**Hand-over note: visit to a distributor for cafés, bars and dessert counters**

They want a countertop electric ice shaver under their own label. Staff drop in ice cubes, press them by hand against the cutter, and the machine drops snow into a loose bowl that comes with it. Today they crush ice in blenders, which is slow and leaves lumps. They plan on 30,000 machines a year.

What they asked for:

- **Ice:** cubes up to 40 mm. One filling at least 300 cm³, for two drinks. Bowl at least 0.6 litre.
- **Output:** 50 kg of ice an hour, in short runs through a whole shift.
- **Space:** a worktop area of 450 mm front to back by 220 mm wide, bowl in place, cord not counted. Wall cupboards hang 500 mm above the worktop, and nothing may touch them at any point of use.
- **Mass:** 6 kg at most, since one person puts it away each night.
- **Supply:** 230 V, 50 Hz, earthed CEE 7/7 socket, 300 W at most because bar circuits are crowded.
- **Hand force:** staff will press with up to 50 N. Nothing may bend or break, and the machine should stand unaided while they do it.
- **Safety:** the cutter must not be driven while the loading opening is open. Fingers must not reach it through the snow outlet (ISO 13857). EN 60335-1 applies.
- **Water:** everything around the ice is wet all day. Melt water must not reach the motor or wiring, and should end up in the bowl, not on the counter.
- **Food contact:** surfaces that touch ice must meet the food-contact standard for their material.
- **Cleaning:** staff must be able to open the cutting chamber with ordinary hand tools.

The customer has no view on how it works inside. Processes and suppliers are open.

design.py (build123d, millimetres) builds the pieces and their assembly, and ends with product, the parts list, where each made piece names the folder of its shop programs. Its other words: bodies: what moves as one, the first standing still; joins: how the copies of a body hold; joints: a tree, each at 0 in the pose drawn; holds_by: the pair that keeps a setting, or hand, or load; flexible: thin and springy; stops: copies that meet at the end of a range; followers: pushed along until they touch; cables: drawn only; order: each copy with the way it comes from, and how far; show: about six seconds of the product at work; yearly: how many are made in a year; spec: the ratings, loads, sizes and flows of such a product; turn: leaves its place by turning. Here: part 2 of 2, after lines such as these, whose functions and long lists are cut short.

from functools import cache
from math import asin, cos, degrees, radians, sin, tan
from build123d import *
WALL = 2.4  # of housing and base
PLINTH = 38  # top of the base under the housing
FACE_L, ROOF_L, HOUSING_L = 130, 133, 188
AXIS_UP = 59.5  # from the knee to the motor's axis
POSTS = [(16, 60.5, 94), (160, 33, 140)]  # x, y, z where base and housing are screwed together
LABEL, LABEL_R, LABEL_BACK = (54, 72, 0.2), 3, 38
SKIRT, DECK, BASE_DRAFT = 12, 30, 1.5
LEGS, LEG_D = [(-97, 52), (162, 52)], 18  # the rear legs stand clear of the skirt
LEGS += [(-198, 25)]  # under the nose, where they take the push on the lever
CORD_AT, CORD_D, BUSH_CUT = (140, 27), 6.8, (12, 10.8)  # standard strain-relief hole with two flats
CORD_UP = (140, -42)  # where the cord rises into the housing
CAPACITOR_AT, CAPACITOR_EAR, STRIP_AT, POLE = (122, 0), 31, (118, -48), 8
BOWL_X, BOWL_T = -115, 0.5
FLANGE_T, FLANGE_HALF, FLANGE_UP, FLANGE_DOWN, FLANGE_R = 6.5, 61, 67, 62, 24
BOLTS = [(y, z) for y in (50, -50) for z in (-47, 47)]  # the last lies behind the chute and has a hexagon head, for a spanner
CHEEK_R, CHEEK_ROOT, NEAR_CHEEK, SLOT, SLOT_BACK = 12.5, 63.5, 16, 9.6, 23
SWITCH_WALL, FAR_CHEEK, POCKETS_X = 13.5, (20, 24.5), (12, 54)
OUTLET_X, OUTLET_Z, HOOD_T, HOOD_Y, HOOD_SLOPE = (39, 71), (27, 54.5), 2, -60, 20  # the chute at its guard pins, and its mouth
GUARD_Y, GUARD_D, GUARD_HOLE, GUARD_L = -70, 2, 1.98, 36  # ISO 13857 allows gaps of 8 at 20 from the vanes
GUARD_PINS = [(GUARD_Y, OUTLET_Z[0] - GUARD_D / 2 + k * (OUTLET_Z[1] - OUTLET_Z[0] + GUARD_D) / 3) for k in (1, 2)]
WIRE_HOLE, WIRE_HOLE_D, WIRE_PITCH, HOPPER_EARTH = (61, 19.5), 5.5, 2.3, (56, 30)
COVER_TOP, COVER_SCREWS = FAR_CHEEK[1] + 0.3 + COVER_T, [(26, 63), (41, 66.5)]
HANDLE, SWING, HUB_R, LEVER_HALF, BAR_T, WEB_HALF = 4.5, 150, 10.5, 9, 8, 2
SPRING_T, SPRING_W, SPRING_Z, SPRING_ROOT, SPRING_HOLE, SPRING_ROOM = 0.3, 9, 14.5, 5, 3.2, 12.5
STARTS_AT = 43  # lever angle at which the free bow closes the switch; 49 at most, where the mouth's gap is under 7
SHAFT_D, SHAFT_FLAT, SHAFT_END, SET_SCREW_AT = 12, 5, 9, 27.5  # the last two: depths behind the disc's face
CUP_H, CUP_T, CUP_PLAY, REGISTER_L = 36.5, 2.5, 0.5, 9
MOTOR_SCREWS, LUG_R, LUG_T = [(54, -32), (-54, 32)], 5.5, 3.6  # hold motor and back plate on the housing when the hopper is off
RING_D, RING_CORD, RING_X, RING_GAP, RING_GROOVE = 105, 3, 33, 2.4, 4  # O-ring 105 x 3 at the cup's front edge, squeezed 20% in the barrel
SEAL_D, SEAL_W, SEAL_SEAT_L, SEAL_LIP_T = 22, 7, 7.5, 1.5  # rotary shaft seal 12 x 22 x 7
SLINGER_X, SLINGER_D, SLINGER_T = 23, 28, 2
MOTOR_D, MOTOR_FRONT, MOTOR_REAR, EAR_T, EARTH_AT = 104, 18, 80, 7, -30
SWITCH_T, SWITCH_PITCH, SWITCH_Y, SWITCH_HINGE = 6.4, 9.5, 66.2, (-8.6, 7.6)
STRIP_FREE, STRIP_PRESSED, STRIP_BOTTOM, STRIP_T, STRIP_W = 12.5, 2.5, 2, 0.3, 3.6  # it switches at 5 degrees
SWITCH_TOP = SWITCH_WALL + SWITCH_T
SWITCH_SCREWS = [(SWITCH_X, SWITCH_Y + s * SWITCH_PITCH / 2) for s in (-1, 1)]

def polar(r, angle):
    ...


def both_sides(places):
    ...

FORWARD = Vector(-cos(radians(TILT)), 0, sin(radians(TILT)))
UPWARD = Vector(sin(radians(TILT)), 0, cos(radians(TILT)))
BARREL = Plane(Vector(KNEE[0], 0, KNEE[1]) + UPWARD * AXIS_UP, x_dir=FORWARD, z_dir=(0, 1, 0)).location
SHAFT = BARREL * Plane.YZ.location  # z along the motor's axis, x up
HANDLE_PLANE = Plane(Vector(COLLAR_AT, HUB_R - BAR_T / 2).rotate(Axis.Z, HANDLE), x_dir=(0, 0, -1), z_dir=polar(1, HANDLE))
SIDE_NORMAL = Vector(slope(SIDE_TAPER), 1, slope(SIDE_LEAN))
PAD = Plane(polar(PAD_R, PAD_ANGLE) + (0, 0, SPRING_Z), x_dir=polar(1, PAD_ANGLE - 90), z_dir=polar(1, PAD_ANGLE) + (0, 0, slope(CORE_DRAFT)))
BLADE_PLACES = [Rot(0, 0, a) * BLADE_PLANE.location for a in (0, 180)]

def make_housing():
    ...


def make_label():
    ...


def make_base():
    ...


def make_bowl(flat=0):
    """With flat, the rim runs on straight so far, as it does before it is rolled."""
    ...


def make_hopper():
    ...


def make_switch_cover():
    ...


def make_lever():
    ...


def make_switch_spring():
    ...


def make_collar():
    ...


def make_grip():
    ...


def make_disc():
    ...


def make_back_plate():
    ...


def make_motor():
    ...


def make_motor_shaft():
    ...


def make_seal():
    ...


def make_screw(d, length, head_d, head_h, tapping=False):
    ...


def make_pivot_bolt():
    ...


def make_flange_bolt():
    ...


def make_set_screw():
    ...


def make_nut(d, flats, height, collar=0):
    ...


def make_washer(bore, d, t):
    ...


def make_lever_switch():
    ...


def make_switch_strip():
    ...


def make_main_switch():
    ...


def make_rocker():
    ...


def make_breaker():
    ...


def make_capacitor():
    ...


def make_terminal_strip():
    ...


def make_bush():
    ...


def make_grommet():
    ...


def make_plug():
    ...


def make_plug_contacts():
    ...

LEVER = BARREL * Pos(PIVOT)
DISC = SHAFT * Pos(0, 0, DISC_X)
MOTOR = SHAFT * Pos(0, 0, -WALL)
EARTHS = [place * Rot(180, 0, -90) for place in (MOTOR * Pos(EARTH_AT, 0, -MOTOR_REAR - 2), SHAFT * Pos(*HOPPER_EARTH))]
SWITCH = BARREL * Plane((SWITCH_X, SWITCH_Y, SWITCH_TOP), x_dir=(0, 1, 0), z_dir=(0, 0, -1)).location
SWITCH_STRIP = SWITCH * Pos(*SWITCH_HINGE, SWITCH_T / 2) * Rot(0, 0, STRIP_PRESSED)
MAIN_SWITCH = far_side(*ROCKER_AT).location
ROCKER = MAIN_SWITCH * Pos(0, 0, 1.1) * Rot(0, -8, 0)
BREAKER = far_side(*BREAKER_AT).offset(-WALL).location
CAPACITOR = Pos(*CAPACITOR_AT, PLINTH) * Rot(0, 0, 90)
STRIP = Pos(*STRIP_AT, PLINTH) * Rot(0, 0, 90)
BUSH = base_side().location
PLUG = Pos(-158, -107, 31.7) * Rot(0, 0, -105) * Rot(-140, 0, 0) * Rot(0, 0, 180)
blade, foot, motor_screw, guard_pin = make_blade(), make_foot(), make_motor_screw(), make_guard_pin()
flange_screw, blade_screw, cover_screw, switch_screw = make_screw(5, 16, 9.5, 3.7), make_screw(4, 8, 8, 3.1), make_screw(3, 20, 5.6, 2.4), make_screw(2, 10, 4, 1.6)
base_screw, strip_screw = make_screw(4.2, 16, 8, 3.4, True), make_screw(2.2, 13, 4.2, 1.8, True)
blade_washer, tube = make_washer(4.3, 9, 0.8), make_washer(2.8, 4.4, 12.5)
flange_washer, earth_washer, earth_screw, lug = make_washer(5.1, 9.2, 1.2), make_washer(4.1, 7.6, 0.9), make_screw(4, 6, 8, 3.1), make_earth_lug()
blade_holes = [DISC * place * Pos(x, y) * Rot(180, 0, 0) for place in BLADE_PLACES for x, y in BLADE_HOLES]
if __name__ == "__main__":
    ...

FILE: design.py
    assembly = Compound(children=[
        Location() * make_housing(),  # Housing-1
        Location() * make_base(),  # Base-1
        *[Pos(x, y) * foot for x, y in both_sides(LEGS)],  # Foot
        *[Pos(x, y, z - WALL) * Rot(180, 0, 0) * base_screw for x, y, z in both_sides(POSTS)],  # Base screw

        BARREL * Pos(-LABEL_BACK, FACE_L - AXIS_UP) * Rot(-90, 0, 0) * make_label(),  # Label-1
        Pos(BOWL_X, 0, DECK) * make_bowl(),  # Bowl-1
        BARREL * make_hopper(),  # Hopper-1
        *[SHAFT * Pos(x, y, FLANGE_T) * flange_washer for x, y in BOLTS],  # Flange washer
        *[SHAFT * Pos(x, y, FLANGE_T + 1.2) * flange_screw for x, y in BOLTS[:-1]],  # Flange screw
        SHAFT * Pos(*BOLTS[-1], FLANGE_T + 1.2) * make_flange_bolt(),  # Flange bolt-1
        *[SHAFT * Pos(x, y, OUTLET_X[0] - HOOD_T) * guard_pin for x, y in GUARD_PINS],  # Guard pin
        SHAFT * Pos(*WIRE_HOLE, FLANGE_T + 0.3) * make_grommet(),  # Grommet-1
        SHAFT * make_back_plate(),  # Back plate-1
        SHAFT * Pos(0, 0, RING_X) * Torus((RING_D + RING_CORD) / 2, RING_CORD / 2),  # O-ring-1
        SHAFT * Pos(0, 0, CUP_H - SEAL_LIP_T - SEAL_W) * make_seal(),  # Shaft seal-1
        MOTOR * make_motor(),  # Motor-1
        MOTOR * make_motor_shaft(),  # Motor shaft-1
        *[SHAFT * Pos(x, y, LUG_T) * motor_screw for x, y in MOTOR_SCREWS],  # Motor screw
        SHAFT * Pos(0, 0, SLINGER_X) * make_washer(SHAFT_D - 0.4, SLINGER_D, SLINGER_T),  # Slinger-1
        DISC * make_disc(),  # Cutter disc-1
        DISC * Pos(SHAFT_FLAT + 6, 0, -SET_SCREW_AT) * Rot(0, 90, 0) * make_set_screw(),  # Set screw-1
        *[DISC * place * blade for place in BLADE_PLACES],  # Blade
        *[place * blade_washer for place in blade_holes],  # Blade washer
        *[place * Pos(0, 0, 0.8) * blade_screw for place in blade_holes],  # Blade screw
        LEVER * make_lever(),  # Lever-1
        LEVER * HANDLE_PLANE.location * make_collar(),  # Collar-1
        LEVER * HANDLE_PLANE.location * make_grip(),  # Grip-1
        LEVER * Pos(0, 0, -NEAR_CHEEK) * Rot(180, 0, 0) * make_pivot_bolt(),  # Pivot bolt-1
        LEVER * Pos(0, 0, FAR_CHEEK[1]) * make_washer(6.4, 12, 1.6),  # Pivot washer-1
        LEVER * Pos(0, 0, FAR_CHEEK[1] + 1.6) * make_nut(6, 10, 5.2, 1.8),  # Pivot nut-1
        LEVER * PAD.location * make_switch_spring(),  # Switch spring-1
        LEVER * PAD.location * Pos(0, 0, SPRING_T) * make_screw(3, 5, 5.6, 2.4),  # Spring screw-1
        SWITCH * make_lever_switch(),  # Lever switch-1
        SWITCH_STRIP * make_switch_strip(),  # Lever switch strip-1
        *[BARREL * Pos(x, y, SWITCH_TOP) * switch_screw for x, y in SWITCH_SCREWS],  # Switch screw
        BARREL * make_switch_cover(),  # Switch cover-1
        *[BARREL * Pos(x, y, COVER_TOP) * cover_screw for x, y in COVER_SCREWS],  # Cover screw
        MAIN_SWITCH * make_main_switch(),  # Main switch-1
        ROCKER * make_rocker(),  # Main switch rocker-1
        BREAKER * make_breaker(),  # Breaker-1
        BREAKER * Pos(0, 0, WALL) * make_nut(10, 14, 3),  # Breaker nut-1
        CAPACITOR * make_capacitor(),  # Capacitor-1
        CAPACITOR * Pos(CAPACITOR_EAR, 0, 2.5) * make_screw(3.5, 9.5, 6.6, 2.9, True),  # Capacitor screw-1
        STRIP * make_terminal_strip(),  # Terminal strip-1
        *[STRIP * Pos(k * POLE, 6.25, 3.4) * Rot(90, 0, 0) * tube for k in (-1, 0, 1)],  # Terminal
        *[STRIP * Pos(s * POLE / 2, 0, 6.4) * strip_screw for s in (-1, 1)],  # Strip screw
        *[place * lug for place in EARTHS],  # Earth lug
        *[place * Pos(0, 0, 0.75) * earth_washer for place in EARTHS],  # Earth washer
        *[place * Pos(0, 0, 1.65) * earth_screw for place in EARTHS],  # Earth screw
        BUSH * make_bush(),  # Cord bush-1
        PLUG * make_plug(),  # Plug-1
        PLUG * make_plug_contacts(),  # Plug contacts-1
    ])


def at(place, *point):
    return list((place * Pos(*point)).position)


def way(place, *direction):
    return list((place * Pos(*direction)).position - place.position)


def cable(d, finish, *points):
    """A cable that runs smoothly through the points."""
    line = [Vector(*p) for p in points]
    ways = [(line[min(k + 1, len(line) - 1)] - line[max(k - 1, 0)]).normalized() for k in range(len(line))]
    return {"d": d, "finish": finish, "through": [["frame", list(p), list(w)] for p, w in zip(line, ways)]}


def copies(name, count):
    return [f"{name}-{k + 1}" for k in range(count)]


def put(names, direction, travel):
    return {"put": [names] if isinstance(names, str) else names, "from": list(direction), "travel": travel}


def made(folder, material, finish):
    return {"folder": folder, "material": material, "finish": finish}


def bought(name, material, finish, grams, **more):
    return {"bought": name, "material": material, "finish": finish, "grams": grams, **more}


def stainless(name):
    return {"bought": name, "material": "stainless steel 304", "finish": "stainless steel"}


def thread(male, d, pitch, start, end):
    return {"male": male, "d": d, "pitch": pitch, "from": start, "to": end}


def switch_wire(terminal, side):
    """From the lever switch, under the cover and through the flange; a loop in the housing lets the hopper be drawn off and laid aside."""
    y, z = WIRE_HOLE[0], WIRE_HOLE[1] + side * WIRE_PITCH / 2
    return [at(SWITCH, terminal, -7, SWITCH_T / 2), at(BARREL, 46, 58.5, z), at(BARREL, 26, 58, z), at(BARREL, 12, y, z), at(BARREL, 7, y, z), at(BARREL, -4, y, z), at(BARREL, -9, y, z),
            *[at(BARREL, x, up, far + side) for x, up, far in ((-40, 57, 22), (-85, 52, 30), (-98, 42, 42), (-80, 34, 49), (-52, 26, 53), (-45, 0, 58))]]


def earth_steps(k):
    return [put(f"Earth {name}-{k}", -FORWARD, 20) for name in ("lug", "washer", "screw")]


def pole(k, side, out=0):
    return at(STRIP, k * POLE, side * (4 + out), 3.4)


def motor_lead(k):
    """It lies in a loop beside the motor, so that the base comes off its posts and lies aside for wiring"""
    return [at(MOTOR, -MOTOR_D / 2, 3 * k, -60), *[(x - 2 * k, y + 2.5 * k, z) for x, y, z in LEAD_LOOP], pole(k, 1, 14), pole(k, 1)]


ORANGE, ALUMINIUM = "#f56a0a plastic", "polished aluminium"
MOTOR_NAME = "capacitor-run induction motor 230 V 250 W, 1400 rpm, d 104, shaft 12 mm, with inner fan and thermal cut-out"
LEVER_SWITCH_NAME = "sealed IP67 lever microswitch with potted leads, normally open, 20 mm case, 250 V 10 A"
MAIN_SWITCH_NAME = "snap-in mains rocker switch for a 30 x 22 cut-out, 250 V 16 A"
BREAKER_NAME = "thermal overload circuit breaker with reset button, 250 V 1.5 A, M10 bush"
STRIP_NAME = "screw terminal block, 3 ways at 8 mm, 450 V 24 A"
PLUG_NAME = "angled European mains plug CEE 7/7, 10 A, 1 m cord 3 x 0.75 mm2"
CORD_END = (*CORD_UP, PLINTH + 12)
LEAD_LOOP = [(55, -7, 66), (47, -27, 62), (42, -47, 78), (52, -58, 101), (74, -58, 111), (92, -55, 96), (87, -51, 68), (86, -48, 50)]  # of the motor's leads
LIVE_LOOP = [(145, -32, 67), (146, -5, 69), (145, 25, 64), (136, 50, 60), (114, 50, 64), (108, 26, 69), (103, 6, 67), (92, 4, 57)]  # reaches the breaker with the base laid aside
EARTH_LOOP = [(141, -49, 80), (138, -47, 125), (141, -32, 150), (154, -10, 149), (168, 0, 124), (168, 0, 88), (152, 0, 74), (132, 4, 76)]  # the longest core: the last to go taut if the cord slips
CORD_LIES = [(-79, -107, 38), (-61, -102, 20), (-55, -114, 4), (-42, -132, 3.4), (-12, -133, 3.4), (22, -135, 3.4), (52, -122, 3.4), (66, -97, 3.4), (56, -82, 8), (37, -100, 8), (17, -121, 10),
             (-14, -140, 17), (-40, -157, 17), (-62, -165, 17), (-77, -152, 18), (-70, -133, 17), (-45, -131, 13), (-15, -144, 10), (8, -149, 8), (17, -140, 17), (6, -133, 26), (-14, -146, 24),
             (-34, -162, 10), (-58, -170, 3.4), (-80, -161, 3.4), (-80, -138, 5), (-58, -130, 10), (-15, -133, 10.5), (20, -136, 11), (48, -117, 15), (68, -101, 15), (98, -86, 18), (127, -88, 22)]
CORD_TIE = [(-14, -129, 1), (-14, -128.5, 11), (-13, -136, 22), (-13, -146, 29), (-14, -151, 22), (-15, -149, 8), (-15, -138, 0.6), (-12, -129, 3), (-11, -131, 17), (-7, -134, 27), (-1, -134, 28), (0, -135, 22)]
SWING_AXIS = {"at": at(LEVER, 0, 0, 0), "axis": [0, 1, 0]}

product = {
    "name": "Electric ice shaver",
    "yearly": 30000,
    "pieces": {
        "Housing": made("housing", "ABS V0", ORANGE),
        "Base": made("base", "ABS V0", ORANGE),
        "Foot": made("foot", "rubber", "black rubber"),
        "Label": made("label", "PET", "#b4b4b8 plastic"),
        "Bowl": made("bowl", "stainless steel 304", "polished stainless steel"),
        "Hopper": made("hopper", "aluminium EN AC-44300", ALUMINIUM),
        "Back plate": made("back_plate", "aluminium EN AC-44300", "aluminium"),
        "Cutter disc": made("disc", "aluminium EN AC-44300", "aluminium"),
        "Blade": made("blade", "stainless steel 420", "stainless steel"),
        "Lever": made("lever", "aluminium EN AC-44300", ALUMINIUM),
        "Collar": made("collar", "ABS", "#e8480c plastic"),
        "Grip": made("grip", "TPE", "black rubber"),
        "Switch cover": made("switch_cover", "ABS V0", "#34363c plastic"),
        "Switch spring": {**made("switch_spring", "stainless spring steel 301", "stainless steel"), "flexible": True},
        "Motor": bought(MOTOR_NAME, "steel shells with copper", "zinc steel", 2900, threads=[
            *[thread(False, d, pitch, [x, y, 0], [x, y, -EAR_T]) for places, d, pitch in ((BOLTS, 5, 0.8), (MOTOR_SCREWS, 4, 0.7)) for x, y in places],
            thread(False, 4, 0.7, [EARTH_AT, 0, -MOTOR_REAR - 2], [EARTH_AT, 0, 7 - MOTOR_REAR])]),
        "Motor shaft": bought(MOTOR_NAME, "stainless steel 420", "steel", 130),
        "Shaft seal": bought("rotary shaft seal 12 x 22 x 7, type A, food-grade nbr", "rubber NBR, food grade", "black rubber", 4),
        "O-ring": {"bought": f"ORING {RING_D}x{RING_CORD}", "material": "rubber NBR, food grade", "finish": "black rubber"},
        "Slinger": bought(f"rubber water slinger for a {SHAFT_D} mm motor shaft, {SLINGER_D} x {SLINGER_T}", "rubber NBR", "black rubber", 1.2),
        "Lever switch": bought(LEVER_SWITCH_NAME, "pbt", "black plastic", 3),
        "Lever switch strip": bought(LEVER_SWITCH_NAME, "stainless steel 301", "stainless steel", 0.15),
        "Main switch": bought(MAIN_SWITCH_NAME, "pa66", "black plastic", 11),
        "Main switch rocker": bought(MAIN_SWITCH_NAME, "pa66", "red plastic", 4),
        "Breaker": bought(BREAKER_NAME, "pbt", "black plastic", 14, threads=[thread(True, 10, 1, [0, 0, 0], [0, 0, 9])]),
        "Breaker nut": bought("panel nut M10 x 1", "brass", "nickel", 2, threads=[thread(False, 10, 1, [0, 0, 0], [0, 0, 3])]),
        "Capacitor": bought("CBB61 motor run capacitor with leads, 6 uF 450 V", "abs filled with film and resin", "black plastic", 60),
        "Terminal strip": bought(STRIP_NAME, "pa6", "white plastic", 3),
        "Terminal": bought(STRIP_NAME, "brass", "brass", 0.9),
        "Earth lug": bought("bare crimp earth lug for an M4 screw, bent 90 degrees", "copper, tinned", "tin", 0.6),
        "Cord bush": bought("snap-in strain relief bush for a 6.8 mm mains cord", "pa6", "black plastic", 1.4),
        "Grommet": bought("rubber sealing grommet for two 1.8 mm leads in a 5.5 mm hole, 10 long", "rubber", "black rubber", 0.2),
        "Plug": bought(PLUG_NAME, "pvc", "black plastic", 45),
        "Plug contacts": bought(PLUG_NAME, "brass, nickel plated", "nickel", 7),
        "Pivot bolt": bought("button head bolt M6x50, plain shank 38", "stainless steel 304", "stainless steel", 12, threads=[thread(True, 6, 1, [0, 0, -38], [0, 0, -50])]),
        "Pivot washer": stainless("ISO7089 M6"),
        "Pivot nut": stainless("ISO7040 M6"),
        "Flange screw": stainless("ISO7045 M5x16"),
        "Flange bolt": stainless("ISO4017 M5x16"),
        "Guard pin": stainless(f"ISO2338 {GUARD_D}x{GUARD_L}"),
        "Flange washer": stainless("stainless spring washer for M5, pressed flat"),

        "Set screw": stainless("ISO4026 M5x6"),  # it and the blade screws carry a food-grade locking patch, which isn't drawn
        "Blade screw": stainless("ISO7045 M4x8"),
        "Blade washer": stainless("ISO7089 M4"),
        "Motor screw": stainless("ISO10642 M4x12"),
        "Spring screw": stainless("ISO7045 M3x5"),
        "Switch screw": stainless("ISO7045 M2x10"),
        "Cover screw": stainless("ISO7045 M3x20"),
        "Earth washer": stainless("stainless spring washer for M4, pressed flat"),
        "Earth screw": stainless("ISO7045 M4x6"),
        "Base screw": {"bought": "TAPPING 4.2x16"},
        "Capacitor screw": {"bought": "TAPPING 3.5x9.5"},
        "Strip screw": {"bought": "TAPPING 2.2x13"},
    },
    "bodies": {
        "frame": ["Base-1"],
        "lever": ["Lever-1", "Collar-1", "Grip-1", "Switch spring-1", "Spring screw-1"],
        "cutter": ["Motor shaft-1", "Slinger-1", "Cutter disc-1", "Set screw-1", *copies("Blade", 2), *copies("Blade washer", 4), *copies("Blade screw", 4)],
        "switch strip": ["Lever switch strip-1"],
        "rocker": ["Main switch rocker-1"],
    },

    "joins": [
        *[[foot, "Base-1", "press"] for foot in copies("Foot", 2 * len(LEGS))],
        ["Label-1", "Housing-1", "glue"],
        ["Bowl-1", "Base-1", "rests"],
        ["Shaft seal-1", "Back plate-1", "press"],  # its rubber rim is drawn as pressed in
        ["Grommet-1", "Hopper-1", "press"],
        *[[pin, "Hopper-1", "press"] for pin in copies("Guard pin", 2)],
        ["Slinger-1", "Motor shaft-1", "press"],
        ["Grip-1", "Lever-1", "press"],  # over the tang's barbs; it holds the collar against the lever's shoulder
        ["Main switch-1", "Housing-1", "snap"],
        ["Cord bush-1", "Base-1", "snap"],
    ],
    "joints": [
        {"name": "lever", "type": "hinge", "on": "frame", "moves": "lever", **SWING_AXIS, "range": [0, SWING], "holds_by": "hand"},
        {"name": "cutter", "type": "hinge", "on": "frame", "moves": "cutter", "at": at(DISC, 0, 0, 0), "axis": list(FORWARD)},
        {"name": "lever switch", "type": "hinge", "on": "frame", "moves": "switch strip", "at": at(SWITCH_STRIP, 0, 0, 0), "axis": way(SWITCH, 0, 0, -1), "range": [STRIP_PRESSED - STRIP_FREE, STRIP_PRESSED - STRIP_BOTTOM]},
        {"name": "main switch", "type": "hinge", "on": "frame", "moves": "rocker", "at": at(ROCKER, 0, 0, 0), "axis": way(ROCKER, 0, 1, 0), "range": [0, 16]},
    ],
    "stops": [{"joint": "lever", "at": end, "between": ["Lever-1", "Hopper-1"]} for end in (0, SWING)],
    "followers": [{"joint": "lever switch", "between": ["Lever switch strip-1", "Switch spring-1"], "toward": -1}],
    "cables": [
        cable(CORD_D, "black plastic", at(PLUG, 0, 51, 26), at(PLUG, 0, 56, 26), *CORD_LIES, at(BUSH, 0, 0, 8), at(BUSH, 0, 0, -11), (*CORD_UP, PLINTH - 3), CORD_END),
        cable(1.2, "black plastic", *CORD_TIE),  # twist tie round the bundled cord
        cable(2.2, "brown plastic", CORD_END, *LIVE_LOOP, at(BREAKER, 0, 8, -54), at(BREAKER, 0, 8, -36)),
        cable(2.2, "brown plastic", at(BREAKER, 0, -8, -36), at(BREAKER, 0, -8, -54), at(MAIN_SWITCH, 0, 0, -42), at(MAIN_SWITCH, 0, 0, -23)),
        cable(1.8, "brown plastic", *switch_wire(-8, 1), at(MAIN_SWITCH, 24, 8, -30), at(MAIN_SWITCH, 10, 0, -23)),
        cable(1.8, "brown plastic", *switch_wire(0.8, -1), (62, 48, 84), (70, -20, 50), pole(1, 1, 14), pole(1, 1)),
        cable(2.2, "blue plastic", CORD_END, (138, -54, 56), pole(-1, -1, 10), pole(-1, -1)),
        cable(2.2, "green plastic", CORD_END, *EARTH_LOOP, at(EARTHS[0], 6, 0, 24), at(EARTHS[0], 6, 0, 10)),
        cable(1.8, "green plastic", at(EARTHS[0], 6, 0, 10), at(EARTHS[0], 6, 2, 22), (140, 30, 84), (146, 14, 110), (128, -22, 132), at(BARREL, -104, 40, 0), at(BARREL, -75, 62, 16), at(EARTHS[1], 6, 0, 24), at(EARTHS[1], 6, 0, 10)),
        *[cable(1.8, finish, *motor_lead(k)) for k, finish in ((-1, "blue plastic"), (0, "white plastic"), (1, "red plastic"))],
        *[cable(1.8, "black plastic", at(CAPACITOR, x, 18.5, 12.5), at(CAPACITOR, x, 27, 12.5), (96, -28 - 4 * k, 52), pole(k, 1, 12), pole(k, 1)) for k, x in ((0, 12.5), (1, -12.5))],
    ],
    "order": [
        {"put": ["Housing-1"]},
        {"group": "motor", "steps": [{"put": ["Motor-1", "Motor shaft-1"]}, put("Slinger-1", FORWARD, 50), *earth_steps(1)]},
        {"put": ["@motor"], "path": [list(FORWARD * -28), [0, 0, -36], [26, 0, -12], [0, 0, -130]]},
        {"group": "back plate", "steps": [{"put": ["Back plate-1"]}, put("Shaft seal-1", -FORWARD, 50), put("O-ring-1", FORWARD, 50)]},
        put("@back plate", FORWARD, 90),
        put(copies("Motor screw", 2), FORWARD, 60),
        {"group": "cutter", "steps": [{"put": ["Cutter disc-1"]}, *[put(name, way(DISC * place, -1, 0, 0), 60) for name, place in zip(copies("Blade", 2), BLADE_PLACES)], *[
            put(copies(name, 4)[2 * k:2 * k + 2], way(DISC * place, 0, 0, -1), 40) for k, place in enumerate(BLADE_PLACES) for name in ("Blade washer", "Blade screw")]]},
        put("@cutter", FORWARD, 50),
        put("Set screw-1", UPWARD, 60),
        {"group": "hopper", "steps": [{"put": ["Hopper-1"]}, put(copies("Guard pin", 2), FORWARD, 40), *earth_steps(2)]},
        put("@hopper", FORWARD, 100),
        *[{"put": [name], "path": [list(FORWARD * 20), [0, 2 * z, 0]]} for names in (copies("Flange washer", 4), [*copies("Flange screw", 3), "Flange bolt-1"]) for name, (y, z) in zip(names, BOLTS)],
        put("Grommet-1", FORWARD, 20),
        {"group": "lever", "steps": [{"put": ["Lever-1"]}, put("Collar-1", way(LEVER, *polar(1, HANDLE)), 100), put("Grip-1", way(LEVER, *polar(1, HANDLE)), 80),
                                     put("Switch spring-1", (0, 1, 0), 20), put("Spring screw-1", way(LEVER, *PAD.z_dir), 15)]},
        {"put": ["@lever"], "turn": {**SWING_AXIS, "angle": 90}, "from": list(UPWARD), "travel": 80},
        put("Pivot bolt-1", (0, -1, 0), 60),
        put("Pivot washer-1", (0, 1, 0), 20),
        put("Pivot nut-1", (0, 1, 0), 20),  # run up snug, so that the cheeks don't pinch the lever
        {"put": ["Lever switch-1", "Lever switch strip-1"], "path": [list(FORWARD * -3), [0, 60, 0]]},
        put(copies("Switch screw", 2), (0, 1, 0), 30),
        {"put": ["Switch cover-1"], "path": [[0, 13, 0], list(UPWARD * 50)]},
        put(copies("Cover screw", 2), (0, 1, 0), 30),
        put(["Main switch-1", "Main switch rocker-1"], SIDE_NORMAL.normalized(), 40),
        {"put": ["Breaker-1"], "path": [way(BREAKER, 0, 0, -18), [0, 0, -60]]},
        put("Breaker nut-1", SIDE_NORMAL.normalized(), 20),
        {"group": "base", "steps": [
            {"put": ["Base-1"]},
            put("Capacitor-1", (0, 0, 1), 40),
            put("Capacitor screw-1", (0, 0, 1), 40),
            put(["Terminal strip-1", *copies("Terminal", 3)], (0, 0, 1), 40),
            put(copies("Strip screw", 2), (0, 0, 1), 30),
            put("Cord bush-1", way(BUSH, 0, 0, 1), 20),
            put(copies("Foot", 2 * len(LEGS)), (0, 0, -1), 20)]},
        put("@base", (0, 0, -1), 120),
        put(copies("Base screw", 4), (0, 0, -1), 160),
        put("Label-1", UPWARD, 10),
        {"put": ["Bowl-1"], "path": [[0, 0, 5], [0, -200, 0]]},
        put(["Plug-1", "Plug contacts-1"], (0, -1, 0), 50),  # the plug is moulded on the cord, which goes in with its bush
    ],
    "show": [
        {"move": {"lever": SWING}, "seconds": 1.5},
        {"move": {"main switch": 16}, "seconds": 0.4},
        {"move": {"lever": STARTS_AT}, "seconds": 1},
        {"move": {"lever": 0, "cutter": 2880}, "seconds": 3, "steady": True},
    ],
    "spec": {"volts": 230, "watts": 250, "size": [400, None, 340], "grams": 5000, "loads": [{"joint": "lever", "newtons": 50}]},
}
